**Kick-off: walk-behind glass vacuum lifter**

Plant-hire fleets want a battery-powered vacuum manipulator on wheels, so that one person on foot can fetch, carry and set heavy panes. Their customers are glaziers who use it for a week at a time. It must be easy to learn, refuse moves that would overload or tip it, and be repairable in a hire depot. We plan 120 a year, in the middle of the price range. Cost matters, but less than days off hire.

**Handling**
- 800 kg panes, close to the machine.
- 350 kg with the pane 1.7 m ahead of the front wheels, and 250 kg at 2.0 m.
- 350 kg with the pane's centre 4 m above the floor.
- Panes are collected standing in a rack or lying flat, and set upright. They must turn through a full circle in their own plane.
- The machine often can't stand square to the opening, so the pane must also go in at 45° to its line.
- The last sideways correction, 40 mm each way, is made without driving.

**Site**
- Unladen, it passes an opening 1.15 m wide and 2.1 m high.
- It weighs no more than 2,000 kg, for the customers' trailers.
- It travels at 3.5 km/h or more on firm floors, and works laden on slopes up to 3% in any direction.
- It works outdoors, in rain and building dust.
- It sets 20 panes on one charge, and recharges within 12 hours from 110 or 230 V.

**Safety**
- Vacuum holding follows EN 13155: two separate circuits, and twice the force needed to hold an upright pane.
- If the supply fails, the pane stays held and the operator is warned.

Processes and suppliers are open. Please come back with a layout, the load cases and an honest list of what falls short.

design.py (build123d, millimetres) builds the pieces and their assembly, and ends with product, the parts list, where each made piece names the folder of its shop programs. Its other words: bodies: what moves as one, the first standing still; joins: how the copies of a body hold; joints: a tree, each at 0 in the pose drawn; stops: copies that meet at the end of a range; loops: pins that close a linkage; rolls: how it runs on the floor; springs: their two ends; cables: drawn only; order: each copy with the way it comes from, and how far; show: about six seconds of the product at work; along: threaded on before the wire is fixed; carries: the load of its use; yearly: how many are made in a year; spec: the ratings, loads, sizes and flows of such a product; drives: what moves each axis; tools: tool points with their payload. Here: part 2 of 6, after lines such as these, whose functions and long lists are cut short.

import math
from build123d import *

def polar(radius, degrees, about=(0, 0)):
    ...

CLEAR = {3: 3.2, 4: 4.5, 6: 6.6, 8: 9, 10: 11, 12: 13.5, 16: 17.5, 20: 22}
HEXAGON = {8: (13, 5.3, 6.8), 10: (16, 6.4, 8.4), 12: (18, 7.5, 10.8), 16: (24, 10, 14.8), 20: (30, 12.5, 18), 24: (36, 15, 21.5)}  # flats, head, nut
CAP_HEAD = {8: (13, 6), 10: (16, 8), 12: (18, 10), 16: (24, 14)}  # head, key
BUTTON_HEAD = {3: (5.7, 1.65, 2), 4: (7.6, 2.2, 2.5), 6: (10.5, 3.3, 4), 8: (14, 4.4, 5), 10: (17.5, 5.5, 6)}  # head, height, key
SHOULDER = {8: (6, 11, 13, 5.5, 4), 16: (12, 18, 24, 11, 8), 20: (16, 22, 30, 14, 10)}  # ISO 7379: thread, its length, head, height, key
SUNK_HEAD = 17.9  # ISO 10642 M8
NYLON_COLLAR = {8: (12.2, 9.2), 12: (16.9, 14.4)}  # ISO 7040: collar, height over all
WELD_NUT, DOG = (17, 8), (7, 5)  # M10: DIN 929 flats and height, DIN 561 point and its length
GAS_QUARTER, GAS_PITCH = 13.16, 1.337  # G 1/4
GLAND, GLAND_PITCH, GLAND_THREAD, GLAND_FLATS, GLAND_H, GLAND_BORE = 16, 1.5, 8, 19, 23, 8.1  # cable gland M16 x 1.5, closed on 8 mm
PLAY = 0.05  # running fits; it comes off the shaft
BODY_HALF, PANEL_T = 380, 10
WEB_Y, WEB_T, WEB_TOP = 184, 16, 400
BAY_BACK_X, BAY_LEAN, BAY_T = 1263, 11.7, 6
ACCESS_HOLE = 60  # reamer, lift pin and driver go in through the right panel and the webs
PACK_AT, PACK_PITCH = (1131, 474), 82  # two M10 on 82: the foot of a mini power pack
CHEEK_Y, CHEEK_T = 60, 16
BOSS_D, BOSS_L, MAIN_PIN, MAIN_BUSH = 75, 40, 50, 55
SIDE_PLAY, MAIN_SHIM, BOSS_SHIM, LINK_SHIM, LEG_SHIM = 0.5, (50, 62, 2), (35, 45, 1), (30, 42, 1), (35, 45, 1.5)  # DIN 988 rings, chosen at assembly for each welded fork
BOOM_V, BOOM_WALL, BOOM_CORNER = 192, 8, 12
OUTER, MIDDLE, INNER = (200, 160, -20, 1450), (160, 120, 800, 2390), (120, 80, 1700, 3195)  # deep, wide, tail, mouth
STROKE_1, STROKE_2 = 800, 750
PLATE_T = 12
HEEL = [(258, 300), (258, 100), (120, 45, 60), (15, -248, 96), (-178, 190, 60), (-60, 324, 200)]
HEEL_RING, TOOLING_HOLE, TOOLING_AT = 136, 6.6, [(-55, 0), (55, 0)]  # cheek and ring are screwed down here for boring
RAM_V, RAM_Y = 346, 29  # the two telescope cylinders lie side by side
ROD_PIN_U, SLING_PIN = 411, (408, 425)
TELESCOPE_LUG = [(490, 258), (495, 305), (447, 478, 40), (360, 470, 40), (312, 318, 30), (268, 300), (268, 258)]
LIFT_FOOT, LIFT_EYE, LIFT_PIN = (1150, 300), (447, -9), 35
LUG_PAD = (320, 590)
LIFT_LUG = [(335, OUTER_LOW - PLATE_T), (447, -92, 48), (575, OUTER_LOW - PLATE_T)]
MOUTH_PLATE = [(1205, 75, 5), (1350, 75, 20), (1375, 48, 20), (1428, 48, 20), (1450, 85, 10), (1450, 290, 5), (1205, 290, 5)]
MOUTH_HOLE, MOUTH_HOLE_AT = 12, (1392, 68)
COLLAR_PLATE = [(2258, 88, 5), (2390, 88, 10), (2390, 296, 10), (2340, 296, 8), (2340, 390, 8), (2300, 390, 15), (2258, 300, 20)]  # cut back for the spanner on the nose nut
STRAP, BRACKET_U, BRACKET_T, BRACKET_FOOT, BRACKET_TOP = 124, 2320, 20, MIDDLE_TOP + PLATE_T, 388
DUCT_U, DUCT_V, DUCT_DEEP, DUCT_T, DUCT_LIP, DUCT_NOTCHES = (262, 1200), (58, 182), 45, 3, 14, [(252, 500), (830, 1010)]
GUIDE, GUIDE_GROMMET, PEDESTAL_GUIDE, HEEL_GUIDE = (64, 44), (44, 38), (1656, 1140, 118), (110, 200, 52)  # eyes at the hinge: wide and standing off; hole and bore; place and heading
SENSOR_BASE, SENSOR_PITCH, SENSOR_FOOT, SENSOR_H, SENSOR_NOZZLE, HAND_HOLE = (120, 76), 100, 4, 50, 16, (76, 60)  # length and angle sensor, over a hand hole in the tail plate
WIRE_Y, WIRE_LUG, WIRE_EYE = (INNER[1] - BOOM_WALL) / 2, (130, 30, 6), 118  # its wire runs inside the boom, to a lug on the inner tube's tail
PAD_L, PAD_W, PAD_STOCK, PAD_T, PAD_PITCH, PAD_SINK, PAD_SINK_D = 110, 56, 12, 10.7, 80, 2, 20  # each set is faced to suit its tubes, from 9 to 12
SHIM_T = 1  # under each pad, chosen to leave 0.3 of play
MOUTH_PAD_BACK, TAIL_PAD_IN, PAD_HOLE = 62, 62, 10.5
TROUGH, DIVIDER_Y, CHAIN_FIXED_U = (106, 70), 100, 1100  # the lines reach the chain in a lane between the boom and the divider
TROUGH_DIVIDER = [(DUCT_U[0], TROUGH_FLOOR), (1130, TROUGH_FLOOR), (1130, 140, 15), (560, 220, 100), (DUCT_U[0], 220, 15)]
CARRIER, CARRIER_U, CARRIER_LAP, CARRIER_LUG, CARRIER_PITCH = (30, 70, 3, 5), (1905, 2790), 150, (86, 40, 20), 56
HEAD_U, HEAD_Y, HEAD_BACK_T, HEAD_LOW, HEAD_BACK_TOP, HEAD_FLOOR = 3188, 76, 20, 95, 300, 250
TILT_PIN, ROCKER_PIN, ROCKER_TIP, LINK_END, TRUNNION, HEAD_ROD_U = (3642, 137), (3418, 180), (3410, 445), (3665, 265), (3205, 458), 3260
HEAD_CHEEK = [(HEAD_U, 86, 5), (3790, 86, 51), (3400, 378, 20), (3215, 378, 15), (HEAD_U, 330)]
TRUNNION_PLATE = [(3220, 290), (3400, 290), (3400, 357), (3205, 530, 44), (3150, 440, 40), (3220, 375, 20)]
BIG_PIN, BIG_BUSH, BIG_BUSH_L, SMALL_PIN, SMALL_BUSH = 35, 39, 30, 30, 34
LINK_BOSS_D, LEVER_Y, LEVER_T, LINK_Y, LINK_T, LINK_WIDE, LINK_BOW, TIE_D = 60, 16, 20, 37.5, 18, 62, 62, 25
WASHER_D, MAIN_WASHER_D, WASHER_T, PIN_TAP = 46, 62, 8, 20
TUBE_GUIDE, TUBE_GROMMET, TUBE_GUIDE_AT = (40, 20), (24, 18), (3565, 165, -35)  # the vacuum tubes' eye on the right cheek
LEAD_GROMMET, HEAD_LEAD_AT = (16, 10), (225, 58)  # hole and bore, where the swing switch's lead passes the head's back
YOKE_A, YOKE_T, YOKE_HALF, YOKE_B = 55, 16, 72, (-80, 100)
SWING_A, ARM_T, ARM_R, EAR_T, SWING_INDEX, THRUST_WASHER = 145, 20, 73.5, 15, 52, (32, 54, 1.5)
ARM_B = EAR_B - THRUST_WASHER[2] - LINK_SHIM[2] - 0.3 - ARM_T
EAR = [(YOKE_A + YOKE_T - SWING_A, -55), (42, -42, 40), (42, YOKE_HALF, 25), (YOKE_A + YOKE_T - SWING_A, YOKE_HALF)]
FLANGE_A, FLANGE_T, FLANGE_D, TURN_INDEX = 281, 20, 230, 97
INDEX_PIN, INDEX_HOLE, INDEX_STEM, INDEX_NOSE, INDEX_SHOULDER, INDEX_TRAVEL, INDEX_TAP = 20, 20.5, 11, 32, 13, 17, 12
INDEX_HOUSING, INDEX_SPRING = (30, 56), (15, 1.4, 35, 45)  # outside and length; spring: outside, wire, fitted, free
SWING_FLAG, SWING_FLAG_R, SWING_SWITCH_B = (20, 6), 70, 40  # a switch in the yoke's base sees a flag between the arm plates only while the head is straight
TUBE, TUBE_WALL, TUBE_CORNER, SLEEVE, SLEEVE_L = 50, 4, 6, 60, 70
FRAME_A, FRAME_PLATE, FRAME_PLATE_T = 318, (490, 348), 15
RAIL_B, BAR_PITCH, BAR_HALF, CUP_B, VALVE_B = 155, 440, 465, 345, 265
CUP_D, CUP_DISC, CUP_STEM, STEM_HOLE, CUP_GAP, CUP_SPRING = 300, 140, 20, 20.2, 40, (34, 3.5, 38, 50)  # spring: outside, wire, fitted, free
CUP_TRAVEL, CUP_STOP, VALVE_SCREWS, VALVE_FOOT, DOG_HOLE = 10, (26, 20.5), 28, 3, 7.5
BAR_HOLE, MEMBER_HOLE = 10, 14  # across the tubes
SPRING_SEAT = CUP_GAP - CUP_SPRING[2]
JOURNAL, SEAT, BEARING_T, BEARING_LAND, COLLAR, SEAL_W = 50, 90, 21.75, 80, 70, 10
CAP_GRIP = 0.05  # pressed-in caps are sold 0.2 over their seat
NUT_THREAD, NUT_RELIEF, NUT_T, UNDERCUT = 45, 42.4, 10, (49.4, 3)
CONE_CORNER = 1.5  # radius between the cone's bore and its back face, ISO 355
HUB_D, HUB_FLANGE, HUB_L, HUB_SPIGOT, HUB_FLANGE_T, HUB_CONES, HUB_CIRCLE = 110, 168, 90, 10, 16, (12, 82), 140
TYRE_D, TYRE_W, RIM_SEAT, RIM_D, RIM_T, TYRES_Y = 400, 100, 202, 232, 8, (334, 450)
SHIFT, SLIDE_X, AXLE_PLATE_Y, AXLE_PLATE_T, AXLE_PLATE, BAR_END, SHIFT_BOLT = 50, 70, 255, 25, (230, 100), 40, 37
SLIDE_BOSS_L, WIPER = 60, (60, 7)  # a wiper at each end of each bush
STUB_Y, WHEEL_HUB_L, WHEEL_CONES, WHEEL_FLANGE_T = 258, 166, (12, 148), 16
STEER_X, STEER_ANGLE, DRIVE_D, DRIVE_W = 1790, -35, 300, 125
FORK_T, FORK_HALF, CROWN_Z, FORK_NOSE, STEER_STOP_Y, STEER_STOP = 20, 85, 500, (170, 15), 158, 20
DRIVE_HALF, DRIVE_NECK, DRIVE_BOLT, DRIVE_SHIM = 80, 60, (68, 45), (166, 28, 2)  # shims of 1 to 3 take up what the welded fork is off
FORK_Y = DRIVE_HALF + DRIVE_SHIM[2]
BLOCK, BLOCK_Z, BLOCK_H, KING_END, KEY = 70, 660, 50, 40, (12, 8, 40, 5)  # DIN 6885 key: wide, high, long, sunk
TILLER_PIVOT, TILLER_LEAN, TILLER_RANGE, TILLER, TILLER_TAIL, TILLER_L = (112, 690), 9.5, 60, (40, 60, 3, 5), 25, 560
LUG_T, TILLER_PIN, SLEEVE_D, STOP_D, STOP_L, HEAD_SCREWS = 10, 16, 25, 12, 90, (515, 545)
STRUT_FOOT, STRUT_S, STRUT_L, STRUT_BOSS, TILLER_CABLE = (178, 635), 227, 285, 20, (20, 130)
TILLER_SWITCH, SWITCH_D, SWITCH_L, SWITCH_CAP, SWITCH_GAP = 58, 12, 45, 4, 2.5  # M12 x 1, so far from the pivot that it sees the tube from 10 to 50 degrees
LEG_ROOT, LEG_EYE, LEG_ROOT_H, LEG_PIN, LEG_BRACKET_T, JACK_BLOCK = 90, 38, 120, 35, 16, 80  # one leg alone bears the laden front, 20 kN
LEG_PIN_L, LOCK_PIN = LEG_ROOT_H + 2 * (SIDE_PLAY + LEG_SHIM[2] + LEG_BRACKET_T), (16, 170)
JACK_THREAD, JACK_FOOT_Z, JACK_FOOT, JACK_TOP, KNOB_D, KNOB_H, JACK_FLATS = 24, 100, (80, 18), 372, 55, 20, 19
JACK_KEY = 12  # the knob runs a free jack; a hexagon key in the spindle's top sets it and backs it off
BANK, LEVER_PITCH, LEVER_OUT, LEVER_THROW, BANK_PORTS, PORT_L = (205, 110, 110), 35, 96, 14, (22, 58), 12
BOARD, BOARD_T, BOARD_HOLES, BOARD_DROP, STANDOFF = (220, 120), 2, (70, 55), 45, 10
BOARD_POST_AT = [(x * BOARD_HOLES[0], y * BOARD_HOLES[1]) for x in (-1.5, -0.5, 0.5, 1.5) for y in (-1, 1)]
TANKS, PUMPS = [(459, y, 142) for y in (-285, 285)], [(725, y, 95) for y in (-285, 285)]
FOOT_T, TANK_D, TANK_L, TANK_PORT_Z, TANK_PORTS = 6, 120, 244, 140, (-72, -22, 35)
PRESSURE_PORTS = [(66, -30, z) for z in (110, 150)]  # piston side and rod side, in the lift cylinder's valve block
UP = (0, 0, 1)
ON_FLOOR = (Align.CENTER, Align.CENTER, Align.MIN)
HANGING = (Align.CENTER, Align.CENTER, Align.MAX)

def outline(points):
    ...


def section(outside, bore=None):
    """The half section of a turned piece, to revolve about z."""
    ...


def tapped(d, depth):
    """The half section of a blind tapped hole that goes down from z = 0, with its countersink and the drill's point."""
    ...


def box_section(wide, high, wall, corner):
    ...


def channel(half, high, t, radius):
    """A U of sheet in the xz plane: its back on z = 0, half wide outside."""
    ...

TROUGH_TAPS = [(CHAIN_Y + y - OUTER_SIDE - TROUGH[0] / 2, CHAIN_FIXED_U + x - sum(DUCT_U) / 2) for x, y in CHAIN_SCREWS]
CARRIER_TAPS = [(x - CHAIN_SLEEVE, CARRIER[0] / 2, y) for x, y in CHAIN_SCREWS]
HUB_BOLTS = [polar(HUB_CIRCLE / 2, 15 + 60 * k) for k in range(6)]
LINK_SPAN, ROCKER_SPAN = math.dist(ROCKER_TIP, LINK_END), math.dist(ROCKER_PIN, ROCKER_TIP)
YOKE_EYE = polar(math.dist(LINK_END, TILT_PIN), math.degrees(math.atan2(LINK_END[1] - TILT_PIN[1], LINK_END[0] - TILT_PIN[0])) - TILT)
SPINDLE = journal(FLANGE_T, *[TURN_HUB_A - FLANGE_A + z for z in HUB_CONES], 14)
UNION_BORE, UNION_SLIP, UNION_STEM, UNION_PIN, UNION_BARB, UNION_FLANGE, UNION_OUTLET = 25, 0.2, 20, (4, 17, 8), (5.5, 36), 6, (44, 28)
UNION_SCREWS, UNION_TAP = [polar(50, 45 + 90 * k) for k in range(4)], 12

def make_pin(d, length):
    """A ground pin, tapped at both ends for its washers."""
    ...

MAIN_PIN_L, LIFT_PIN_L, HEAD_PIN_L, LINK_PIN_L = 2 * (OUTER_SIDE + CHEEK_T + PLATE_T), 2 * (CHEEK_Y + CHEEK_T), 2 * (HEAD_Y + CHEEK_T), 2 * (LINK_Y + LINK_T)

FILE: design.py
def make_link_pin():
    return make_pin(SMALL_PIN, LINK_PIN_L)


def make_leg_pin():
    return make_pin(LEG_PIN, LEG_PIN_L)


def make_pin_washer(d=WASHER_D):
    with BuildPart() as washer:
        revolve(section([(d, 0, WASHER_T)]), Axis.Z)
        with Locations((0, 0, WASHER_T)):
            CounterSinkHole(CLEAR[8] / 2, SUNK_HEAD / 2, counter_sink_angle=90)
    return washer.part


def make_main_washer():
    return make_pin_washer(MAIN_WASHER_D)


# ======== Boom

def pad_seats(size, u, crosswise=False):
    """The four faces of a boom section at u, their z outward: under, over, left, right. Side pads lie across the boom, and so do all that bear on the middle tube's webs."""
    deep, wide, along = size[0] / 2, size[1] / 2, (0, 0, 1) if crosswise else (1, 0, 0)
    return [Plane((u, BOOM_V + s * deep, 0), along, (0, s, 0)).location for s in (-1, 1)] + [Plane((u, BOOM_V, s * wide), (0, 1, 0), (0, 0, s)).location for s in (-1, 1)]


def mouth_seats(size):
    return pad_seats(size, size[3] - MOUTH_PAD_BACK, size == OUTER)


def tail_seats(size):
    return pad_seats(size, size[2] + TAIL_PAD_IN, size == MIDDLE)


def pad_screws(seats):
    return [seat * Pos(s * PAD_PITCH / 2, 0, 0) for seat in seats for s in (-1, 1)]


def boom_tube(size, tail_pads, mouth_pads):
    deep, wide, tail, mouth = size
    with BuildPart() as tube:
        extrude(Plane.YZ.offset(tail) * Pos(BOOM_V, 0) * box_section(deep, wide, BOOM_WALL, BOOM_CORNER), mouth - tail)
        if tail_pads:
            with Locations(*pad_screws(tail_seats(size))):
                Hole(8 / 2, BOOM_WALL + 1)
        if mouth_pads:
            with Locations(*pad_screws(mouth_seats(size))):
                Hole(CLEAR[10] / 2, BOOM_WALL + 1)
    return tube.part


def make_outer_tube():
    return boom_tube(OUTER, tail_pads=False, mouth_pads=True)


def make_middle_tube():
    return boom_tube(MIDDLE, tail_pads=True, mouth_pads=True)


def make_inner_tube():
    return boom_tube(INNER, tail_pads=True, mouth_pads=False)


def make_mouth_pad():
    with BuildPart() as pad:
        Box(PAD_L, PAD_W, PAD_T, align=ON_FLOOR)
        with GridLocations(PAD_PITCH, 1, 2, 1):  # the ends of two bolts locate it
            Hole(PAD_HOLE / 2)
    return pad.part


def make_pad_shim():
    with BuildPart() as shim:
        Box(PAD_L, PAD_W, SHIM_T, align=ON_FLOOR)
        with GridLocations(PAD_PITCH, 1, 2, 1):
            Hole(CLEAR[10] / 2)
    return shim.part


def make_tail_pad():
    with BuildPart() as pad:
        Box(PAD_L, PAD_W, PAD_T, align=ON_FLOOR)
        with Locations((0, 0, PAD_T - PAD_SINK)), GridLocations(PAD_PITCH, 1, 2, 1):
            CounterSinkHole(CLEAR[8] / 2, PAD_SINK_D / 2, counter_sink_angle=90)
    return pad.part


def make_tail_plate():
    with BuildPart() as plate:
        with BuildSketch():
            RectangleRounded(OUTER[0] - BOOM_WALL, OUTER[1] - BOOM_WALL, BOOM_WALL)
        extrude(amount=BAY_T)
        with Locations((-OUTER[0] / 2 + 25, 0)):  # drain
            Hole(10)
        with BuildSketch():
            with Locations((0, WIRE_Y)):
                RectangleRounded(*HAND_HOLE, 15)
        extrude(amount=BAY_T, mode=Mode.SUBTRACT)
        with Locations((0, WIRE_Y)), GridLocations(SENSOR_PITCH, 1, 2, 1):
            Hole(6 / 2)
    return plate.part


def make_heel_cheek():
    with BuildPart() as cheek:
        extrude(outline(HEEL), CHEEK_T, UP)
        Hole(MAIN_PIN / 2)
        with Locations(*TOOLING_AT):
            Hole(TOOLING_HOLE / 2)
    return cheek.part


def make_heel_ring():
    with BuildPart() as ring:
        Cylinder(HEEL_RING / 2, PLATE_T, align=ON_FLOOR)
        Hole(MAIN_PIN / 2)
        with Locations(*TOOLING_AT):
            Hole(TOOLING_HOLE / 2)
    return ring.part


def make_telescope_lug():
    with BuildPart() as lug:
        extrude(outline(TELESCOPE_LUG), PLATE_T, UP)
        with Locations((ROD_PIN_U, RAM_V), SLING_PIN):
            Hole(SMALL_PIN / 2)
    return lug.part


def make_lug_pad():
    with BuildPart() as pad:
        Box(LUG_PAD[1] - LUG_PAD[0], LIFT_PIN_L, PLATE_T, align=ON_FLOOR)
    return pad.part


def make_lift_lug():
    with BuildPart() as lug:
        extrude(outline(LIFT_LUG), CHEEK_T, UP)
        with Locations(LIFT_EYE):
            Hole(LIFT_PIN / 2)
    return lug.part


def collar_plate(points, size):
    with BuildPart() as plate:
        extrude(outline(points), PLATE_T, UP)
        with Locations((size[3] - MOUTH_PAD_BACK, BOOM_V)), GridLocations(1, PAD_PITCH, 1, 2):
            Hole(10 / 2)
    return plate.part


def make_mouth_plate():
    with BuildPart() as plate:
        add(collar_plate(MOUTH_PLATE, OUTER))
        with Locations(MOUTH_HOLE_AT):
            Hole(MOUTH_HOLE / 2)
    return plate.part


def make_wire_lug():
    """With the boom drawn in, its eye lies just behind the hand hole."""
    length, wide, t = WIRE_LUG
    with BuildPart() as lug:
        extrude(outline([(0, wide / 2), (-length, wide / 2, 12), (-length, -wide / 2, 12), (0, -wide / 2)]), t, UP)
        with Locations((-WIRE_EYE, 0)):
            Hole(CLEAR[6] / 2)
    return lug.part


def make_collar_plate():
    return collar_plate(COLLAR_PLATE, MIDDLE)


def collar_strap(length, width):
    with BuildPart() as strap:
        Box(length, width, PLATE_T, align=ON_FLOOR)
        with GridLocations(PAD_PITCH, 1, 2, 1):
            Hole(10 / 2)
    return strap.part


def make_mouth_strap():
    return collar_strap(OUTER[1], STRAP)


def make_collar_strap():
    return collar_strap(STRAP, MIDDLE[1])


def make_hose_duct():
    middle = sum(DUCT_U) / 2
    with BuildPart() as duct:
        extrude(channel((DUCT_V[1] - DUCT_V[0]) / 2, DUCT_DEEP, DUCT_T, DUCT_T), (DUCT_U[1] - DUCT_U[0]) / 2, both=True)
        for start, end in DUCT_NOTCHES:  # the hoses enter and leave here
            with Locations(((DUCT_V[1] - DUCT_V[0]) / 2, middle - (start + end) / 2, DUCT_LIP)):
                Box(4 * DUCT_T, end - start, DUCT_DEEP, align=ON_FLOOR, mode=Mode.SUBTRACT)
    return duct.part


def guide_eye(wide, off, hole):
    with BuildPart() as guide:
        extrude(outline([(-wide / 2, -off), (wide / 2, -off), (wide / 2, wide / 2, wide / 2 - 4), (-wide / 2, wide / 2, wide / 2 - 4)]), PANEL_T, UP)
        Hole(hole / 2)
    return guide.part


def make_hose_guide():
    return guide_eye(*GUIDE, GUIDE_GROMMET[0])


def make_tube_guide():
    return guide_eye(*TUBE_GUIDE, TUBE_GROMMET[0])


def make_chain_trough():
    with BuildPart() as trough:
        extrude(channel(TROUGH[0] / 2, TROUGH[1], DUCT_T, DUCT_T), (DUCT_U[1] - DUCT_U[0]) / 2, both=True)
        with Locations(*TROUGH_TAPS):
            Hole(4 / 2)
    return trough.part


def make_trough_divider():
    with BuildPart() as divider:
        extrude(outline(TROUGH_DIVIDER), DUCT_T, UP)
    return divider.part


def make_carrier_tube():
    with BuildPart() as tube:
        extrude(Plane.YZ * box_section(*CARRIER), CARRIER_U[1] - CARRIER_U[0])
        with Locations(*[Plane(at, z_dir=(0, 1, 0)) for at in CARRIER_TAPS]):
            Hole(4 / 2, CARRIER[2] + 1)
    return tube.part


def make_carrier_arm():
    """From the front end of its lug back to the tube."""
    with BuildPart() as arm:
        with Locations((CARRIER_LUG[0] / 2, 0)):
            Box(HEAD_U - CARRIER_U[1] + CARRIER_LAP, CARRIER[0], PLATE_T, align=(Align.MAX, Align.CENTER, Align.MIN))
        with GridLocations(CARRIER_PITCH, 1, 2, 1):
            Hole(CLEAR[10] / 2)
    return arm.part


def make_carrier_lug():
    with BuildPart() as lug:
        Box(*CARRIER_LUG, align=ON_FLOOR)
        with GridLocations(CARRIER_PITCH, 1, 2, 1):
            Hole(10 / 2)
    return lug.part


def make_cylinder_bracket():
    with BuildPart() as bracket:
        Box(BRACKET_TOP - BRACKET_FOOT, MIDDLE[1], BRACKET_T, align=(Align.MIN, Align.CENTER, Align.MIN))
        for y, d in ((-RAM_Y, 25), (RAM_Y, 41)):
            with Locations((RAM_V - BRACKET_FOOT, y)):
                Hole(d / 2)
    return bracket.part


# ======== Head

def make_head_back():
    with BuildPart() as back:
        Box(HEAD_BACK_TOP - HEAD_LOW, 2 * HEAD_Y, HEAD_BACK_T, align=(Align.MIN, Align.CENTER, Align.MIN))
        with Locations((HEAD_LEAD_AT[0] - HEAD_LOW, HEAD_LEAD_AT[1])):
            Hole(LEAD_GROMMET[0] / 2)
    return back.part


def make_head_floor():
    with BuildPart() as floor:
        Box(HEAD_FLOOR, 2 * HEAD_Y, PANEL_T, align=(Align.MIN, Align.CENTER, Align.MIN))
        with Locations((25, 0)):  # drain
            Hole(10)
    return floor.part


def make_head_cheek():
    with BuildPart() as cheek:
        extrude(outline(HEAD_CHEEK), CHEEK_T, UP)
        with Locations(TILT_PIN, ROCKER_PIN):
            Hole(BIG_PIN / 2)
        with Locations((HEAD_ROD_U, RAM_V)):
            Hole(SMALL_PIN / 2)
    return cheek.part


def make_trunnion_plate():
    with BuildPart() as plate:
        extrude(outline(TRUNNION_PLATE), PLATE_T, UP)
        with Locations(TRUNNION):
            Hole(SMALL_BUSH / 2)
        with Locations((HEAD_ROD_U, RAM_V)):
            Hole(SMALL_PIN / 2)
    return plate.part


TRUNNION_SEAT, TRUNNION_RING = 57, 63  # from the middle: the floor of the ring's socket, and its face
TRUNNION_L = HEAD_Y + 0.5 - TRUNNION_SEAT


def make_trunnion_sleeve():
    with BuildPart() as sleeve:
        revolve(section([(SMALL_PIN - PLAY, 0, TRUNNION_L), (WASHER_D - 2, TRUNNION_L, TRUNNION_L + 5)], [(CLEAR[16], 0, TRUNNION_L + 5)]), Axis.Z)
    return sleeve.part


LINK_BOSS_HALF = HEAD_Y - BOSS_SHIM[2] - SIDE_PLAY


def make_link_boss():
    half = LINK_BOSS_HALF
    with BuildPart() as boss:
        revolve(section([(LINK_BOSS_D, -half, half)], [(BIG_BUSH, -half, half)]), Axis.Z)
    return boss.part


def make_rocker_plate():
    with BuildPart() as plate:
        with BuildSketch():
            with BuildLine():
                root = CenterArc((0, 0), 46, 87, 186)
                tip = CenterArc((ROCKER_SPAN, 0), 32, -87, 174)
                Line(root @ 1, tip @ 0)
                Line(tip @ 1, root @ 0)
            make_face()
        extrude(amount=LEVER_T, dir=UP)
        Hole(LINK_BOSS_D / 2 + 0.15)
        with Locations((ROCKER_SPAN, 0)):
            Hole(SMALL_BUSH / 2)
    return plate.part


def make_curved_link():
    with BuildPart() as link:
        with BuildSketch():
            with BuildLine(mode=Mode.PRIVATE):
                bow = ThreePointArc((0, 0), (LINK_SPAN / 2, LINK_BOW), (LINK_SPAN, 0))
            SlotArc(bow, LINK_WIDE)
        extrude(amount=LINK_T, dir=UP)
        with Locations((0, 0), (LINK_SPAN, 0)):
            Hole(SMALL_PIN / 2)
    return link.part


def make_link_tie():
    with BuildPart() as tie:
        Cylinder(TIE_D / 2, 2 * LINK_Y)
    return tie.part


def make_yoke_plate():
    with BuildPart() as plate:
        extrude(outline([(YOKE_A, YOKE_B[0] + 5), (YOKE_A, 150, 20), (-20, 180, 30), (-52, -30, 44)]), LEVER_T, UP)
        Hole(LINK_BOSS_D / 2 + 0.15)
        with Locations(YOKE_EYE):
            Hole(SMALL_BUSH / 2)
    return plate.part


def make_yoke_base():
    with BuildPart() as base:
        with BuildSketch():
            RectangleRounded(YOKE_B[1] - YOKE_B[0], 2 * YOKE_HALF, 5)
        extrude(amount=YOKE_T)
        with Locations((SWING_SWITCH_B - sum(YOKE_B) / 2, 0)):
            Hole(SWITCH_D / 2)
    return base.part


def make_yoke_ear():
    with BuildPart() as ear:
        extrude(outline(EAR), EAR_T, UP)
        Hole(SMALL_PIN / 2)
        with Locations((0, SWING_INDEX)):  # for the lock pin
            Hole(INDEX_PIN / 2)
    return ear.part


def make_arm_plate():
    with BuildPart() as plate:
        Cylinder(ARM_R, ARM_T, align=ON_FLOOR)
        Box(FLANGE_A - SWING_A, 2 * ARM_R, ARM_T, align=(Align.MIN, Align.CENTER, Align.MIN))
        Hole(SMALL_BUSH / 2)
        with Locations(*[polar(SWING_INDEX, 45 * k) for k in range(5)]):
            Hole(INDEX_HOLE / 2)
    return plate.part


def make_swing_flag():
    with BuildPart() as flag:
        Box(2 * ARM_B, *SWING_FLAG, align=ON_FLOOR)
    return flag.part


def make_index_flange():
    with BuildPart() as flange:
        Cylinder(FLANGE_D / 2, FLANGE_T, align=ON_FLOOR)
        Hole(JOURNAL / 2)
        with Locations((-TURN_INDEX, 0)):  # guides the index bolt
            Hole(INDEX_PIN / 2)
    return flange.part


INDEX_BORES = [(INDEX_PIN + 0.3, 0, INDEX_SHOULDER + INDEX_TRAVEL), (INDEX_SPRING[0] + 1, INDEX_SHOULDER + INDEX_TRAVEL, INDEX_SHOULDER + INDEX_SPRING[2]),
               (INDEX_STEM + 0.5, INDEX_SHOULDER + INDEX_SPRING[2], INDEX_HOUSING[1])]


def make_index_housing():
    with BuildPart() as housing:
        revolve(section([(INDEX_HOUSING[0], 0, INDEX_HOUSING[1])], INDEX_BORES), Axis.Z)
    return housing.part


def make_index_bolt():
    with BuildPart() as bolt:
        revolve(section([(INDEX_PIN - PLAY, -INDEX_NOSE, INDEX_SHOULDER), (INDEX_STEM, INDEX_SHOULDER, INDEX_HOUSING[1])]), Axis.Z)
        revolve(Pos(0, 0, INDEX_HOUSING[1]) * tapped(6, INDEX_TAP), Axis.Z, mode=Mode.SUBTRACT)
    return bolt.part


def coil(outside, wire, fitted):
    with BuildPart() as spring:
        Cylinder(outside / 2, fitted, align=ON_FLOOR)
        Hole(outside / 2 - wire)
    return spring.part


def make_index_spring():
    return coil(*INDEX_SPRING[:3])


def make_spindle():
    (d, radius, deep), end = UNION_PIN, SPINDLE[-1][2]
    with BuildPart() as spindle:
        revolve(section(SPINDLE, [(UNION_BORE, 0, end)]), Axis.Z)
        r = (d + UNION_SLIP) / 2
        revolve(Pos(radius, 0, end) * Plane.XZ.location * outline([(0, 0), (r, 0), (r, -deep), (0, -deep - r * math.tan(math.radians(20)))]), Axis((radius, 0, 0), UP), mode=Mode.SUBTRACT)
    return spindle.part


# ======== Cup frame

def make_frame_plate():
    with BuildPart() as plate:
        with BuildSketch():
            RectangleRounded(FRAME_PLATE[1], FRAME_PLATE[0], 8)
        extrude(amount=FRAME_PLATE_T)
        Hole(HUB_D / 2 + 0.25)
        with Locations(*HUB_BOLTS):
            Hole(12 / 2)
        with PolarLocations(TURN_INDEX, 8):
            Hole(INDEX_HOLE / 2)
    return plate.part


def frame_section():
    return box_section(TUBE, TUBE, TUBE_WALL, TUBE_CORNER)


RAIL_L, MEMBER_L, ARM_ROOT = 3 * BAR_PITCH - SLEEVE, 2 * RAIL_B - TUBE, RAIL_B + TUBE / 2


def make_rail():
    with BuildPart() as rail:
        extrude(Plane.YZ * frame_section(), RAIL_L / 2, both=True)
    return rail.part


def make_cross_member():
    with BuildPart() as member:
        extrude(Plane.YZ * frame_section(), MEMBER_L / 2, both=True)
        Cylinder(MEMBER_HOLE / 2, TUBE, rotation=(90, 0, 0), mode=Mode.SUBTRACT)
    return member.part


def cup_tube(start, sides, cross_holes, dog_holes=()):
    with BuildPart() as tube:
        extrude(Plane.YZ.offset(start) * frame_section(), BAR_HALF - start)
        with Locations(*[(side * CUP_B, 0) for side in sides]):
            Hole(STEM_HOLE / 2)
        with Locations(*[(side * VALVE_B, 0, -TUBE / 2) for side in sides]), GridLocations(1, VALVE_SCREWS, 1, 2):
            Hole(4 / 2, TUBE_WALL + 1)
        with Locations(*[(b, 0) for b in cross_holes]):
            Cylinder(BAR_HOLE / 2, TUBE, rotation=(90, 0, 0), mode=Mode.SUBTRACT)
        for b in dog_holes:  # the clamp screw's point locks here
            with Locations((b, 0, -TUBE / 2)):
                Hole(DOG_HOLE / 2, TUBE_WALL + 1)
    return tube.part


def make_cup_arm():
    return cup_tube(ARM_ROOT, [1], [VALVE_B])


def make_crossbar():
    return cup_tube(-BAR_HALF, [-1, 1], [-VALVE_B, 0, VALVE_B], [-RAIL_B, RAIL_B])


def make_bar_sleeve():
    with BuildPart() as sleeve:
        extrude(Plane.YZ * box_section(SLEEVE, SLEEVE, TUBE_WALL, TUBE_CORNER), SLEEVE_L / 2, both=True)
        with Locations((0, 0, -SLEEVE / 2)):
            Hole(CLEAR[10] / 2, TUBE_WALL + 1)
    return sleeve.part


def make_cup_spring():
    return coil(*CUP_SPRING[:3])


def make_cup_stop():
    """A sleeve inside the spring, which holds it down by its flange."""
    d, bore = CUP_STOP
    with BuildPart() as stop:
        Cylinder(CUP_SPRING[0] / 2, SPRING_SEAT, align=ON_FLOOR)
        Cylinder(d / 2, CUP_GAP - CUP_TRAVEL, align=ON_FLOOR)
        Hole(bore / 2)
    return stop.part


def make_relay_board():
    with BuildPart() as board:
        Box(*BOARD, BOARD_T, align=ON_FLOOR)
        with Locations(*BOARD_POST_AT):
            Hole(CLEAR[3] / 2)
    return board.part


# ======== Bought: fasteners and bearings

def hexagon(flats):
    with BuildSketch() as sketch:
        RegularPolygon(flats / 2, 6, major_radius=False)
    return sketch.sketch


def turned(*points):
    """A half section (radius, z) to revolve about z."""
    return Plane.XZ * outline(points)


def make_hex_bolt(d, length):
    flats, head, _ = HEXAGON[d]
    with BuildPart() as bolt:
        extrude(hexagon(flats), head)
        Cylinder(d / 2, length, align=HANGING)
    return bolt.part

def make_cap_screw(d, length):
    head, key = CAP_HEAD[d]
    with BuildPart() as screw:
        Cylinder(head / 2, d, align=ON_FLOOR)
        Cylinder(d / 2, length, align=HANGING)
        extrude(Pos(0, 0, d) * hexagon(key), -0.55 * d, mode=Mode.SUBTRACT)
    return screw.part


def make_button_screw(d, length):
    head, high, key = BUTTON_HEAD[d]
    with BuildPart() as screw:
        revolve(turned((0, -length), (d / 2, -length), (d / 2, 0), (head / 2, 0), (head / 2, 0.2 * high), (0.4 * head, 0.7 * high), (0.25 * head, high), (0, high)), Axis.Z)
        extrude(Pos(0, 0, high) * hexagon(key), -0.6 * high, mode=Mode.SUBTRACT)
    return screw.part


def make_sunk_screw(length):
    with BuildPart() as screw:
        revolve(turned((0, -length), (4, -length), (4, 4 - SUNK_HEAD / 2), (SUNK_HEAD / 2, 0), (0, 0)), Axis.Z)
        extrude(hexagon(5), -3.5, mode=Mode.SUBTRACT)
    return screw.part


def make_set_screw(d, length):
    with BuildPart() as screw:
        revolve(turned((0, -length), (d / 4, -length), (d / 2, d / 4 - length), (d / 2, 0), (0, 0)), Axis.Z)
        extrude(hexagon(d / 2), -d / 2, mode=Mode.SUBTRACT)
    return screw.part


def make_shoulder_screw(d, length):
    thread, tail, head, high, key = SHOULDER[d]
    with BuildPart() as screw:
        Cylinder(head / 2, high, align=ON_FLOOR)
        Cylinder((d - PLAY) / 2, length, align=HANGING)
        Cylinder(thread / 2, length + tail, align=HANGING)
        extrude(Pos(0, 0, high) * hexagon(key), -0.6 * high, mode=Mode.SUBTRACT)
    return screw.part


def make_threaded_rod(d, length):
    with BuildPart() as rod:
        Cylinder(d / 2, length, align=HANGING)
    return rod.part


def make_nut(d, flats=None, high=None):
    with BuildPart() as nut:
        extrude(hexagon(flats or HEXAGON[d][0]), high or HEXAGON[d][2])
        Hole(d / 2)
    return nut.part


def make_lock_nut(d):
    collar, high = NYLON_COLLAR[d]
    with BuildPart() as nut:
        extrude(hexagon(HEXAGON[d][0]), HEXAGON[d][2])
        Cylinder(collar / 2, high, align=ON_FLOOR)
        Hole(d / 2)
    return nut.part


def make_dog_screw(length):
    with BuildPart() as screw:
        extrude(hexagon(13), 7)
        Cylinder(10 / 2, length - DOG[1], align=HANGING)
        Cylinder(DOG[0] / 2, length, align=HANGING)
    return screw.part


def make_grommet(hole, bore, panel):
    """The panel reaches down from z = 0."""
    with BuildPart() as grommet:
        with Locations((0, 0, 1), (0, 0, -panel - 1)):
            Cylinder(hole / 2 + 2.5, 2)
        fillet(grommet.edges().filter_by(GeomType.CIRCLE), 0.8)
        Cylinder(hole / 2, panel, align=HANGING)
        Hole(bore / 2)
        fillet(grommet.edges().filter_by(GeomType.CIRCLE).filter_by(lambda edge: abs(edge.radius - bore / 2) < 0.01), 0.4)
    return grommet.part


def make_panel_plug():
    """Its bead snaps behind the panel."""
    r, back = ACCESS_HOLE / 2 - 0.1, -PANEL_T - 0.1
    with BuildPart() as plug:
        revolve(turned((r - 1.5, back - 4), (r - 0.6, back - 4), (r + 0.6, back - 0.4), (r, back), (r, 0), (r + 3, 0), (r + 2, 2), (0, 2), (0, 0), (r - 1.5, 0)), Axis.Z)
    return plug.part


def make_gland():
    with BuildPart() as gland:
        revolve(turned((0, -GLAND_THREAD), (GLAND / 2, -GLAND_THREAD), (GLAND / 2, GLAND_H, 3), (0, GLAND_H)), Axis.Z)
        extrude(hexagon(GLAND_FLATS), 5)
        extrude(Pos(0, 0, 10) * hexagon(GLAND_FLATS), 8)
        Hole(GLAND_BORE / 2)
    return gland.part


def make_ring(bore, outside, length):
    """A washer or a wrapped bush."""
    with BuildPart() as ring:
        Cylinder(outside / 2, length, align=ON_FLOOR)
        Hole(bore / 2)
    return ring.part


def make_key():
    with BuildPart() as key:
        with BuildSketch():
            SlotOverall(KEY[2], KEY[0])
        extrude(amount=KEY[1])
    return key.part


def make_standoff():
    with BuildPart() as standoff:
        extrude(hexagon(5.5), STANDOFF)
        Cylinder(1.5, 5, align=HANGING)
        with Locations((0, 0, STANDOFF)):
            Hole(1.5, 7)
    return standoff.part


def make_bearing_cup():
    with BuildPart() as cup:
        revolve(turned((36.7, 0), (SEAT / 2 - 1, 0), (SEAT / 2, 1), (SEAT / 2, 17), (41.6, 17)), Axis.Z)
    return cup.part


def make_bearing_cone():
    with BuildPart() as cone:
        revolve(turned((JOURNAL / 2, 1.75), (29.5, 1.75), (29.5, 4.7), (37.5, 3), (41.25, 16), (34.5, 17.5), (34.5, BEARING_T), (JOURNAL / 2, BEARING_T, CONE_CORNER)), Axis.Z)
    return cone.part


def make_shaft_seal():
    r, out = COLLAR / 2, SEAT / 2
    with BuildPart() as seal:
        revolve(turned((r + 2, 0), (out - 0.7, 0), (out, 1), (out, SEAL_W), (out - 2.5, SEAL_W), (out - 2.5, 2.8), (r + 3, 2.8), (r + 3.5, 9), (r + 2, 9.5), (r, 7.2), (r + 2, 2.8)), Axis.Z)
    return seal.part


def make_bar_wiper():
    """Its lip is at z = 0, and faces away from the bush."""
    r, out, deep = (MAIN_PIN - PLAY) / 2, WIPER[0] / 2, WIPER[1]
    with BuildPart() as wiper:
        revolve(turned((r, 0), (r + 1, 0), (r + 2.5, 3), (out - 1.5, 3), (out - 1.5, 0), (out, 0), (out, deep - 0.7), (out - 0.7, deep), (r + 1, deep), (r + 1, 3)), Axis.Z)
    return wiper.part


def make_bearing_nut():
    with BuildPart() as nut:
        Cylinder(32.5, NUT_T, align=ON_FLOOR)
        Hole(NUT_THREAD / 2)
        with PolarLocations(32.5, 4):
            Box(5, 6, NUT_T, align=ON_FLOOR, mode=Mode.SUBTRACT)
    return nut.part


def make_ball_knob():
    """DIN 319, 32 across, on a stud M6."""
    with BuildPart() as knob:
        with Locations((0, 0, 13)):
            Sphere(16)
        Box(32, 32, 4, align=HANGING, mode=Mode.SUBTRACT)
        Cylinder(6 / 2, 9, align=HANGING)
    return knob.part


def make_lock_pin(d, length):
    r = (d - PLAY) / 2
    with BuildPart() as pin:
        revolve(turned((0, -length), (r - 1.5, -length), (r, 3 - length), (r, 0), (r + 6, 0), (r + 6, 4), (r + 2, 6), (r + 2, 10), (r + 6, 12), (r + 6, 16), (0, 16)), Axis.Z)
    return pin.part


def make_jack_foot():
    (d, high), r = JACK_FOOT, JACK_THREAD / 2
    with BuildPart() as foot:
        revolve(turned((0, 0), (d / 2, 0), (d / 2, 7), (20, high), (r, high), (r, JACK_TOP - JACK_FOOT_Z), (0, JACK_TOP - JACK_FOOT_Z)), Axis.Z)
        with Locations(*[(side * (JACK_FLATS / 2 + r), 0, JACK_TOP - JACK_FOOT_Z) for side in (-1, 1)]):  # the knob's set screw bears on a flat
            Box(2 * r, 2 * r, KNOB_H - 4, align=HANGING, mode=Mode.SUBTRACT)
        extrude(Pos(0, 0, JACK_TOP - JACK_FOOT_Z) * Rot(0, 0, 30) * hexagon(JACK_KEY), -JACK_KEY, mode=Mode.SUBTRACT)
    return foot.part


# ======== Bought: wheels, drive and tiller head

def make_tyre():
    r, half, seat, lip = TYRE_D / 2, TYRE_W / 2, RIM_SEAT / 2, RIM_D / 2
    with BuildPart() as tyre:
        revolve(turned((seat, -40), (lip, -40), (lip + 6, -46), (160, -half, 80), (r, -44, 16), (r, 44, 16), (160, half, 80), (lip + 6, 46), (lip, 40), (seat, 40)), Axis.Z)
        with Locations((0, 0, -14), (0, 0, 14)):
            Torus(r, 4, mode=Mode.SUBTRACT)
        for side in (-1, 1):  # shoulder blocks, staggered
            with Locations((0, 0, side * 38)), PolarLocations(r, 30, start_angle=3 * side):
                Box(20, 11, 32, mode=Mode.SUBTRACT)
    return tyre.part


def make_rim():
    seat, lip, t = RIM_SEAT / 2, RIM_D / 2, RIM_T / 2
    half = [(HUB_D / 2 + 0.25, t), (seat - t, t, 10), (seat - t, 44, 5), (lip, 44), (lip, 40), (seat, 40)]
    with BuildPart() as rim:
        revolve(turned(*half, *[(p[0], -p[1], *p[2:]) for p in half[::-1]]), Axis.Z)
        with Locations(*HUB_BOLTS):
            Hole(CLEAR[12] / 2)
    return rim.part


def make_hub_cap():
    r = (SEAT + CAP_GRIP) / 2
    with BuildPart() as cap:
        revolve(turned((r - 2, -7), (r, -7), (r, 0), (r + 3, 0), (r + 3, 2), (37, 4), (33, 34, 12), (0, 34), (0, 32), (31, 32, 10), (35, 2), (r - 2, 0)), Axis.Z)
    return cap.part


def make_drive_housing():
    """Axle along z: end cover, gearbox drum between two flanges, motor, brake."""
    wheel, fork, neck = DRIVE_W / 2 + 1, FORK_Y + FORK_T + 1, DRIVE_NECK / 2
    with BuildPart() as housing:
        revolve(turned((0, -fork - 24), (16, -fork - 24, 6), (16, -fork - 12), (neck, -fork - 12), (neck, -DRIVE_HALF), (100, -DRIVE_HALF), (100, -wheel), (85, -wheel), (85, wheel), (100, wheel),
                       (100, DRIVE_HALF), (neck, DRIVE_HALF), (neck, fork), (65, fork), (65, 225, 2), (62, 225), (62, 268, 6), (0, 268)), Axis.Z)
        with Locations((0, 0, -fork)):
            Box(72, 72, 12, rotation=(0, 0, 45), align=HANGING)
        with Locations((0, 75, 185)):  # terminal box
            Box(60, 36, 60)
        with Locations((0, DRIVE_BOLT[1])), GridLocations(2 * DRIVE_BOLT[0], 1, 2, 1):
            for side in (-1, 1):
                with Locations((0, 0, side * DRIVE_HALF)):
                    Cylinder(6, 33, mode=Mode.SUBTRACT)
    return housing.part


def make_drive_wheel():
    r, half = DRIVE_D / 2, DRIVE_W / 2
    with BuildPart() as wheel:
        revolve(turned((85.05, -half), (112, -half), (115, 3 - half), (120, -half), (r, 2 - half, 14), (r, half - 2, 14), (120, half), (115, half - 3), (112, half), (85.05, half)), Axis.Z)
    return wheel.part


def make_tiller_head():
    """From the tiller's end up along z: stem, body, and a loop handle each side."""
    deep, wide, wall, _ = TILLER
    with BuildPart() as head:
        for z, x, y in ((0, 50, 70), (70, 84, 112), (190, 92, 122), (262, 70, 116)):
            with BuildSketch(Plane.XY.offset(z)):
                RectangleRounded(x, y, 20)
        loft()
        for side in (-1, 1):
            with BuildLine(Plane.YZ) as grip:
                FilletPolyline((side * 30, 50), (side * 190, 110), (side * 190, 225), (side * 40, 205), radius=42)
            with BuildSketch(Plane(grip.line @ 0, z_dir=grip.line % 0)):
                Circle(14)
            sweep()
        with BuildSketch():
            RectangleRounded(deep - 2 * wall, wide - 2 * wall - 0.4, 3)
        extrude(amount=-60)
        with Locations(*[Location((deep / 2 - wall, 0, z - TILLER_L), (0, 90, 0)) for z in HEAD_SCREWS]):
            Hole(4, 16)
        with Locations(Location((0, 0, 250), (90, 0, 0))):  # throttle shaft
            Cylinder(10, 126)
    return head.part


def make_belly_switch():
    with BuildPart() as switch:
        extrude(Plane.XZ * outline([(-36, 0), (44, 0), (52, 22, 10), (-20, 44, 22), (-40, 20, 12)]), 52, both=True)
    return switch.part


def make_throttle():
    with BuildPart() as throttle:
        extrude(outline([(-46, 2, 5), (0, -22, 18), (46, 2, 5), (40, 16, 5), (0, 20, 30), (-40, 16, 5)]), 38, UP)
    return throttle.part


def make_proximity_switch(length):
    """Its sensing face is at z = 0."""
    with BuildPart() as switch:
        Cylinder(SWITCH_D / 2, length - SWITCH_CAP, align=ON_FLOOR)
        Cylinder(SWITCH_D / 2 - 1, length, align=ON_FLOOR)
    return switch.part


def strut_eye():
    with BuildPart() as eye:
        Cylinder(8, 10, rotation=(90, 0, 0))
        Box(12, 10, 20, align=ON_FLOOR)
        Cylinder(4.05, 10, rotation=(90, 0, 0), mode=Mode.SUBTRACT)
    return eye.part


def make_strut_tube():
    with BuildPart() as tube:
        revolve(turned((0, 20), (9, 20, 3), (9, 162, 2), (4.1, 162), (4.1, 26), (0, 26)), Axis.Z)
        add(strut_eye())
    return tube.part


def make_strut_rod():
    with BuildPart() as rod:
        add(strut_eye())
        with Locations((0, 0, 20)):
            Cylinder(4, STRUT_L - 148, align=ON_FLOOR)
    return rod.part


# ======== Bought: hydraulic cylinders. The rod leaves along z, pins lie along y, ports face x.

PISTON, LIFT_EYE_W, TILT_EYE_W, TILT_BORE, SHIFT_PORTS = 40, 2 * CHEEK_Y - 4, 2 * LEVER_Y - 4, 70, (-170, -75)  # the eyes have 4 of play in their welded forks


def barrel(tube, bore, rod, base, gland, front, stroke, ports):
    floor = gland - PISTON - stroke
    with BuildPart() as part:
        revolve(turned((0, base), (tube / 2 - 3, base), (tube / 2, base + 3), (tube / 2, front - 2), (tube / 2 - 2, front), (rod / 2 + 0.05, front), (rod / 2 + 0.05, gland),
                       (bore / 2, gland), (bore / 2, floor), (0, floor)), Axis.Z)
        for z in ports:  # G 1/4 ports with their fittings
            with Locations(Location((tube / 2 - 3, 0, z), (0, 90, 0))):
                Cylinder(11, 22, align=ON_FLOOR)
    return part.part


def piston_rod(bore, rod, length, eye=None):
    """The piston's back is at z = 0; eye: pin, outside and width of the eye at z = length."""
    with BuildPart() as part:
        Cylinder(bore / 2 - 0.05, PISTON, align=ON_FLOOR)
        Cylinder(rod / 2, length - (eye[1] / 2 - 8 if eye else 0), align=ON_FLOOR)
        if eye:
            with Locations(Location((0, 0, length), (90, 0, 0))):
                Cylinder(eye[1] / 2, eye[2])
                Hole(eye[0] / 2)
    return part.part


LIFT_ROD, FIRST_ROD, SECOND_ROD, TILT_ROD, SHIFT_ROD = 735, 1080, 985, 455, 185  # piston's back to the rod's pin or shoulder
EYE_SHANK, EYE_STUD, LIFT_STROKE, TILT_STROKE = 60, 28, 570, 285  # each stroke ends within 3 of its joint's range
FIRST_PISTON, SECOND_PISTON, SHIFT_PISTON = BRACKET_U - ROD_PIN_U - FIRST_ROD, HEAD_ROD_U - BRACKET_U - EYE_SHANK - SECOND_ROD, STUB_Y - WEB_Y - SHIFT_ROD


def make_lift_barrel():
    with BuildPart() as part:
        add(barrel(95, 80, 45, 35, 682, 745, LIFT_STROKE, []))
        revolve(turned((47, 700), (53, 700), (53, 743), (47, 743)), Axis.Z)
        Cylinder(36, LIFT_EYE_W, rotation=(90, 0, 0))
        with Locations((0, 0, 30)):
            Box(50, 60, 14)
        Cylinder(LIFT_PIN / 2, 2 * CHEEK_Y, rotation=(90, 0, 0), mode=Mode.SUBTRACT)
        with Locations((66, 0, 130)):  # counterbalance valve, with the screw that lowers the boom by hand
            Box(44, 60, 80)
            Cylinder(8, 34, rotation=(0, 90, 0), align=ON_FLOOR)
        with Locations(*[Plane(port, z_dir=(0, -1, 0)) for port in PRESSURE_PORTS]):
            Hole(GAS_QUARTER / 2, 12)
        with BuildLine(Plane.XZ) as pipe:
            FilletPolyline((76, 165), (76, 675), (44, 675), radius=16)
        with BuildSketch(Plane.XY.offset(165)):
            with Locations((76, 0)):
                Circle(6)
        sweep()
    return part.part


def make_pressure_sensor():
    with BuildPart() as sensor:
        Cylinder(GAS_QUARTER / 2, 10, align=HANGING)
        extrude(hexagon(22), 10)
        Cylinder(10, 45, align=ON_FLOOR)
    return sensor.part


def make_lift_rod():
    return piston_rod(80, 45, LIFT_ROD, (LIFT_PIN, 66, LIFT_EYE_W))


def make_first_barrel():
    with BuildPart() as part:
        add(barrel(60, 50, 30, 0, FIRST_PISTON + PISTON, 960, STROKE_1, [90, 890]))
        Cylinder(12, BRACKET_T + 28, align=HANGING)  # stud M24
    return part.part


def make_first_rod():
    return piston_rod(50, 30, FIRST_ROD, (SMALL_PIN, 56, 34))


def make_second_barrel():
    with BuildPart() as part:
        add(barrel(50, 40, 25, -890, SECOND_PISTON + PISTON, 0, STROKE_2, [-850, -90]))
        revolve(turned((12.55, 0), (20, 0), (20, BRACKET_T + 16), (12.55, BRACKET_T + 16)), Axis.Z)  # nose M40 x 1.5
    return part.part


def make_second_rod():
    with BuildPart() as part:
        add(piston_rod(40, 25, SECOND_ROD))
        Cylinder(10, SECOND_ROD + EYE_STUD, align=ON_FLOOR)  # stud M20 x 1.5
    return part.part


def make_rod_eye():
    with BuildPart() as eye:
        Cylinder(14.5, EYE_SHANK - 18, align=ON_FLOOR)
        Cylinder(10, EYE_STUD + 4, align=ON_FLOOR, mode=Mode.SUBTRACT)
        with Locations(Location((0, 0, EYE_SHANK), (90, 0, 0))):
            Cylinder(28, 30)
            Hole(SMALL_PIN / 2)
    return eye.part


def make_tilt_barrel():
    with BuildPart() as part:
        add(barrel(80, TILT_BORE, 32, -380, -5, 58, TILT_STROKE, [-350, -55]))
        with BuildSketch(Plane.XY.offset(-28)):  # trunnion ring
            RectangleRounded(98, 2 * TRUNNION_RING, 20)
            Circle(38, mode=Mode.SUBTRACT)
        extrude(amount=56)
        for side in (-1, 1):
            with Locations(Plane((0, side * TRUNNION_RING, 0), z_dir=(0, side, 0))):
                Hole(SMALL_PIN / 2, TRUNNION_RING - TRUNNION_SEAT)
                Hole(8, 23)
    return part.part


def make_tilt_rod():
    return piston_rod(TILT_BORE, 32, TILT_ROD, (SMALL_PIN, 60, TILT_EYE_W))


def make_shift_barrel():
    with BuildPart() as part:
        add(barrel(50, 40, 25, SHIFT_PISTON - SHIFT - 25, SHIFT_PISTON + PISTON + SHIFT, 0, 2 * SHIFT, []))
        with BuildSketch():  # front flange
            RectangleRounded(2 * SHIFT_BOLT + 20, 56, 8)
            Circle(20, mode=Mode.SUBTRACT)
        extrude(amount=-14)
        with GridLocations(2 * SHIFT_BOLT, 1, 2, 1):
            Hole(CLEAR[8] / 2)
        with Locations(*[Rot(0, 0, -50) * Location((22, 0, z), (0, 90, 0)) for z in SHIFT_PORTS]):
            Cylinder(9, 18, align=ON_FLOOR)
    return part.part


def make_shift_rod():
    with BuildPart() as part:
        add(piston_rod(40, 25, SHIFT_ROD))
        Cylinder(8, SHIFT_ROD + 20, align=ON_FLOOR)  # stud M16
    return part.part


# ======== Bought: vacuum

def make_cup_pad():
    r = CUP_D / 2
    with BuildPart() as pad:
        revolve(turned((20, 20), (105, 20, 60), (r - 6, 44), (r, 54), (r - 3, 56), (120, 42), (105, 46), (0, 46), (0, 26), (20, 26)), Axis.Z)
        with Locations((0, 48)):
            Hole(3)
    return pad.part


def make_cup_disc():
    r = CUP_DISC / 2
    with BuildPart() as disc:
        revolve(turned((0, 0), (21, 0), (24, 15), (r - 12, 15), (r - 10, 7), (r - 2, 7), (r, 20), (20, 20), (20, 26), (0, 26)), Axis.Z)
        with PolarLocations(41, 6), Locations((0, 0, 12)):  # ribs
            Box(40, 5, 8)
        with Locations((0, 48, 6)):  # hose barb
            Cylinder(5, 20)
            Hole(3)
        Cylinder(8, 24, align=ON_FLOOR, mode=Mode.SUBTRACT)
    return disc.part


def make_cup_valve():
    with BuildPart() as valve:
        Box(22, VALVE_SCREWS + 10, VALVE_FOOT, align=ON_FLOOR)
        with GridLocations(1, VALVE_SCREWS, 1, 2):
            Hole(CLEAR[4] / 2)
        Box(22, 19, 26, align=ON_FLOOR)
        with Locations(Location((0, 0, 14), (0, 90, 0))):
            Cylinder(6.5, 48)
            Hole(3)
        with Locations((0, 0, 26)):
            Cylinder(5, 22, align=ON_FLOOR)
        with BuildSketch(Plane.XY.offset(44)):
            SlotOverall(46, 10)
        extrude(amount=12)
    return valve.part


def make_union_housing():
    r, out, bore = (SEAT - UNION_SLIP) / 2, HUB_D / 2, UNION_STEM / 2 + 0.05
    with BuildPart() as housing:
        revolve(turned((r - 5, -7), (r - 1, -7), (r, -6), (r, 0), (out, 0), (out, UNION_FLANGE), (r, UNION_FLANGE), (r, 14), (30, 18), (30, 40), (0, 40), (0, 37), (bore, 37), (bore, 10.1), (r - 5, 10.1)), Axis.Z)
        with PolarLocations(UNION_OUTLET[0] - 10, 8, start_angle=22.5), Locations(Location((0, 0, UNION_OUTLET[1]), (0, 90, 0))):  # an outlet for each cup
            Cylinder(7, 20)
        with Locations(*UNION_SCREWS):
            Hole(CLEAR[4] / 2)
    return housing.part


def make_union_stem():
    """Its collar seats on the spindle's end, at z = 0."""
    r, (d, radius, deep) = (UNION_BORE - UNION_SLIP) / 2, UNION_PIN
    with BuildPart() as stem:
        revolve(turned((0, -20), (r - 1, -20), (r, -19), (r, 0), (21, 0), (21, 4), (UNION_STEM / 2, 4), (UNION_STEM / 2, 30), (0, 30)), Axis.Z)
        with Locations((radius, 0)):
            Cylinder(d / 2, deep - 2, align=HANGING)
        with GridLocations(1, 2 * UNION_BARB[0], 1, 2):
            Cylinder(3, UNION_BARB[1], align=HANGING)
            Hole(2)
    return stem.part


def foot(half, wide):
    """The mounting foot of a unit, for two M8 screws."""
    with BuildPart() as part:
        with BuildSketch():
            RectangleRounded(2 * half + 24, wide, 6)
        extrude(amount=FOOT_T)
        with GridLocations(2 * half, 1, 2, 1):
            Hole(CLEAR[8] / 2)
    return part.part


def make_vacuum_tank():
    r, half = TANK_D / 2, TANK_L / 2
    with BuildPart() as tank:
        add(foot(TANKS[0][2], 60))
        with GridLocations(140, 1, 2, 1):
            Box(20, 60, 22, align=ON_FLOOR)
        with Locations(*[(x, 0, TANK_PORT_Z) for x in TANK_PORTS]):
            Cylinder(11, 20, align=HANGING)
        axis = Location((0, 0, r + 8), (0, 90, 0))
        revolve(axis * turned((0, -half), (r, -half, 35), (r, half, 35), (0, half)), Axis((0, 0, r + 8), (1, 0, 0)))
        revolve(axis * turned((0, 2 - half), (r - 2, 2 - half, 33), (r - 2, half - 2, 33), (0, half - 2)), Axis((0, 0, r + 8), (1, 0, 0)), mode=Mode.SUBTRACT)
        with Locations(*[(x, 0, TANK_PORT_Z) for x in TANK_PORTS]):
            Hole(GAS_QUARTER / 2, 22)
    return tank.part


def make_vacuum_pump():
    with BuildPart() as pump:
        add(foot(PUMPS[0][2], 70))
        with Locations((-42, 0, 0)):
            Box(70, 70, 80, align=ON_FLOOR)
            with Locations((0, 0, 80)):  # diaphragm head on four screws
                Cylinder(40, 26, align=ON_FLOOR)
                with PolarLocations(40, 4, start_angle=45):
                    Cylinder(6, 29, align=ON_FLOOR)
        with Locations(Location((-10, 0, 42), (0, 90, 0))):  # motor
            Cylinder(32, 88, align=ON_FLOOR)
        with Locations(Location((-42, 0, 95), (0, 90, 0))):
            Cylinder(6, 88)
    return pump.part


def make_check_valve():
    with BuildPart() as valve:
        Cylinder(GAS_QUARTER / 2, 10, align=HANGING)
        extrude(hexagon(19), 36)
        Cylinder(5, 52, align=ON_FLOOR)
        Hole(3)
    return valve.part


def make_vacuum_switch():
    with BuildPart() as switch:
        Cylinder(GAS_QUARTER / 2, 10, align=HANGING)
        extrude(hexagon(17), 10)
        with Locations((0, 0, 10)):
            Cylinder(16, 40, align=ON_FLOOR)
        with Locations((0, 0, 50)):  # microswitch
            Box(18, 50, 28, align=ON_FLOOR)
    return switch.part


def make_warning_switch():
    with BuildPart() as switch:
        Cylinder(GAS_QUARTER / 2, 10, align=HANGING)
        extrude(hexagon(24), 12)
        Cylinder(11, 44, align=ON_FLOOR)
    return switch.part


VALVE_PORTS = [Plane((20, 0, 44), (0, 0, -1), (1, 0, 0)), Plane((0, 16, 44), (1, 0, 0), (0, 1, 0))]  # on the cups' side: for the filter, and for the warning switch


def make_release_valve():
    with BuildPart() as valve:
        Cylinder(GAS_QUARTER / 2, 10, align=HANGING)
        Box(40, 32, 56, align=ON_FLOOR)
        with Locations((0, 0, 56)), GridLocations(20, 1, 2, 1):  # a coil to attach, and one to release
            Box(19, 28, 42, align=ON_FLOOR)
        with Locations(*VALVE_PORTS):
            Hole(GAS_QUARTER / 2, 12)
    return valve.part


def make_vacuum_filter():
    with BuildPart() as body:
        Cylinder(GAS_QUARTER / 2, 10, align=HANGING)
        Box(26, 26, 40, align=ON_FLOOR)
        Cylinder(5, 56, align=ON_FLOOR)
        extrude(Plane.YZ.offset(13) * Pos(0, 20) * hexagon(28), 30)  # bowl
    return body.part


# ======== Bought: hydraulic and electric units

def make_power_pack():
    """From the middle of its two M10 holes, which face -y: tank, manifold with pump, motor, start solenoid."""
    with BuildPart() as pack:
        with Locations((0, 60, 0)):
            Box(122, 120, 100)
        with BuildSketch(Plane.XY.offset(-50)):
            with Locations((-21, 85)):
                RectangleRounded(290, 156, 20)
        extrude(amount=-252)
        with BuildSketch(Plane.XY.offset(-53)):
            with Locations((-21, 85)):
                RectangleRounded(284, 150, 17)
        extrude(amount=-246, mode=Mode.SUBTRACT)
        with Locations((0, 72, -50)):  # gear pump
            Cylinder(36, 90, align=HANGING)
        with Locations((0, 72, 50)):
            Cylinder(57, 170, align=ON_FLOOR)
        with Locations((-75, 72, 120)):
            Cylinder(24, 70, align=ON_FLOOR)
        with Locations((-125, 85, -50)):  # filler
            Cylinder(20, 30, align=ON_FLOOR)
        with Locations(Plane.XZ), GridLocations(PACK_PITCH, 1, 2, 1):
            Hole(5, 20)
    return pack.part


def make_charger():
    with BuildPart() as charger:
        Box(230, 50, 140, align=(Align.CENTER, Align.MIN, Align.CENTER))
        with Locations(*[(x, 60, 0) for x in range(-100, 101, 25)]):  # fins
            Box(5, 20, 140)
        with Locations(Plane.XZ), GridLocations(PACK_PITCH, 1, 2, 1):
            Hole(5, 20)
    return charger.part


LEVER_SEATS = [Plane(((k - 1.5) * LEVER_PITCH, BANK[1] / 2 + 10, LEVER_OUT), (1, 0, 0), (0, 1, 0)).location for k in range(4)]
WORK_PORTS = [Plane(((k - 1.5) * LEVER_PITCH, -BANK[1] / 2 - PORT_L, z), (1, 0, 0), (0, -1, 0)).location for k in range(4) for z in BANK_PORTS]
DUMP_VALVE, BANK_PLUG, COMPENSATOR = (2.5 * LEVER_PITCH, 36, 45), (2.5 * LEVER_PITCH, 90, 15), (-2.5 * LEVER_PITCH, 90, 40)  # under the bank: x, z and length
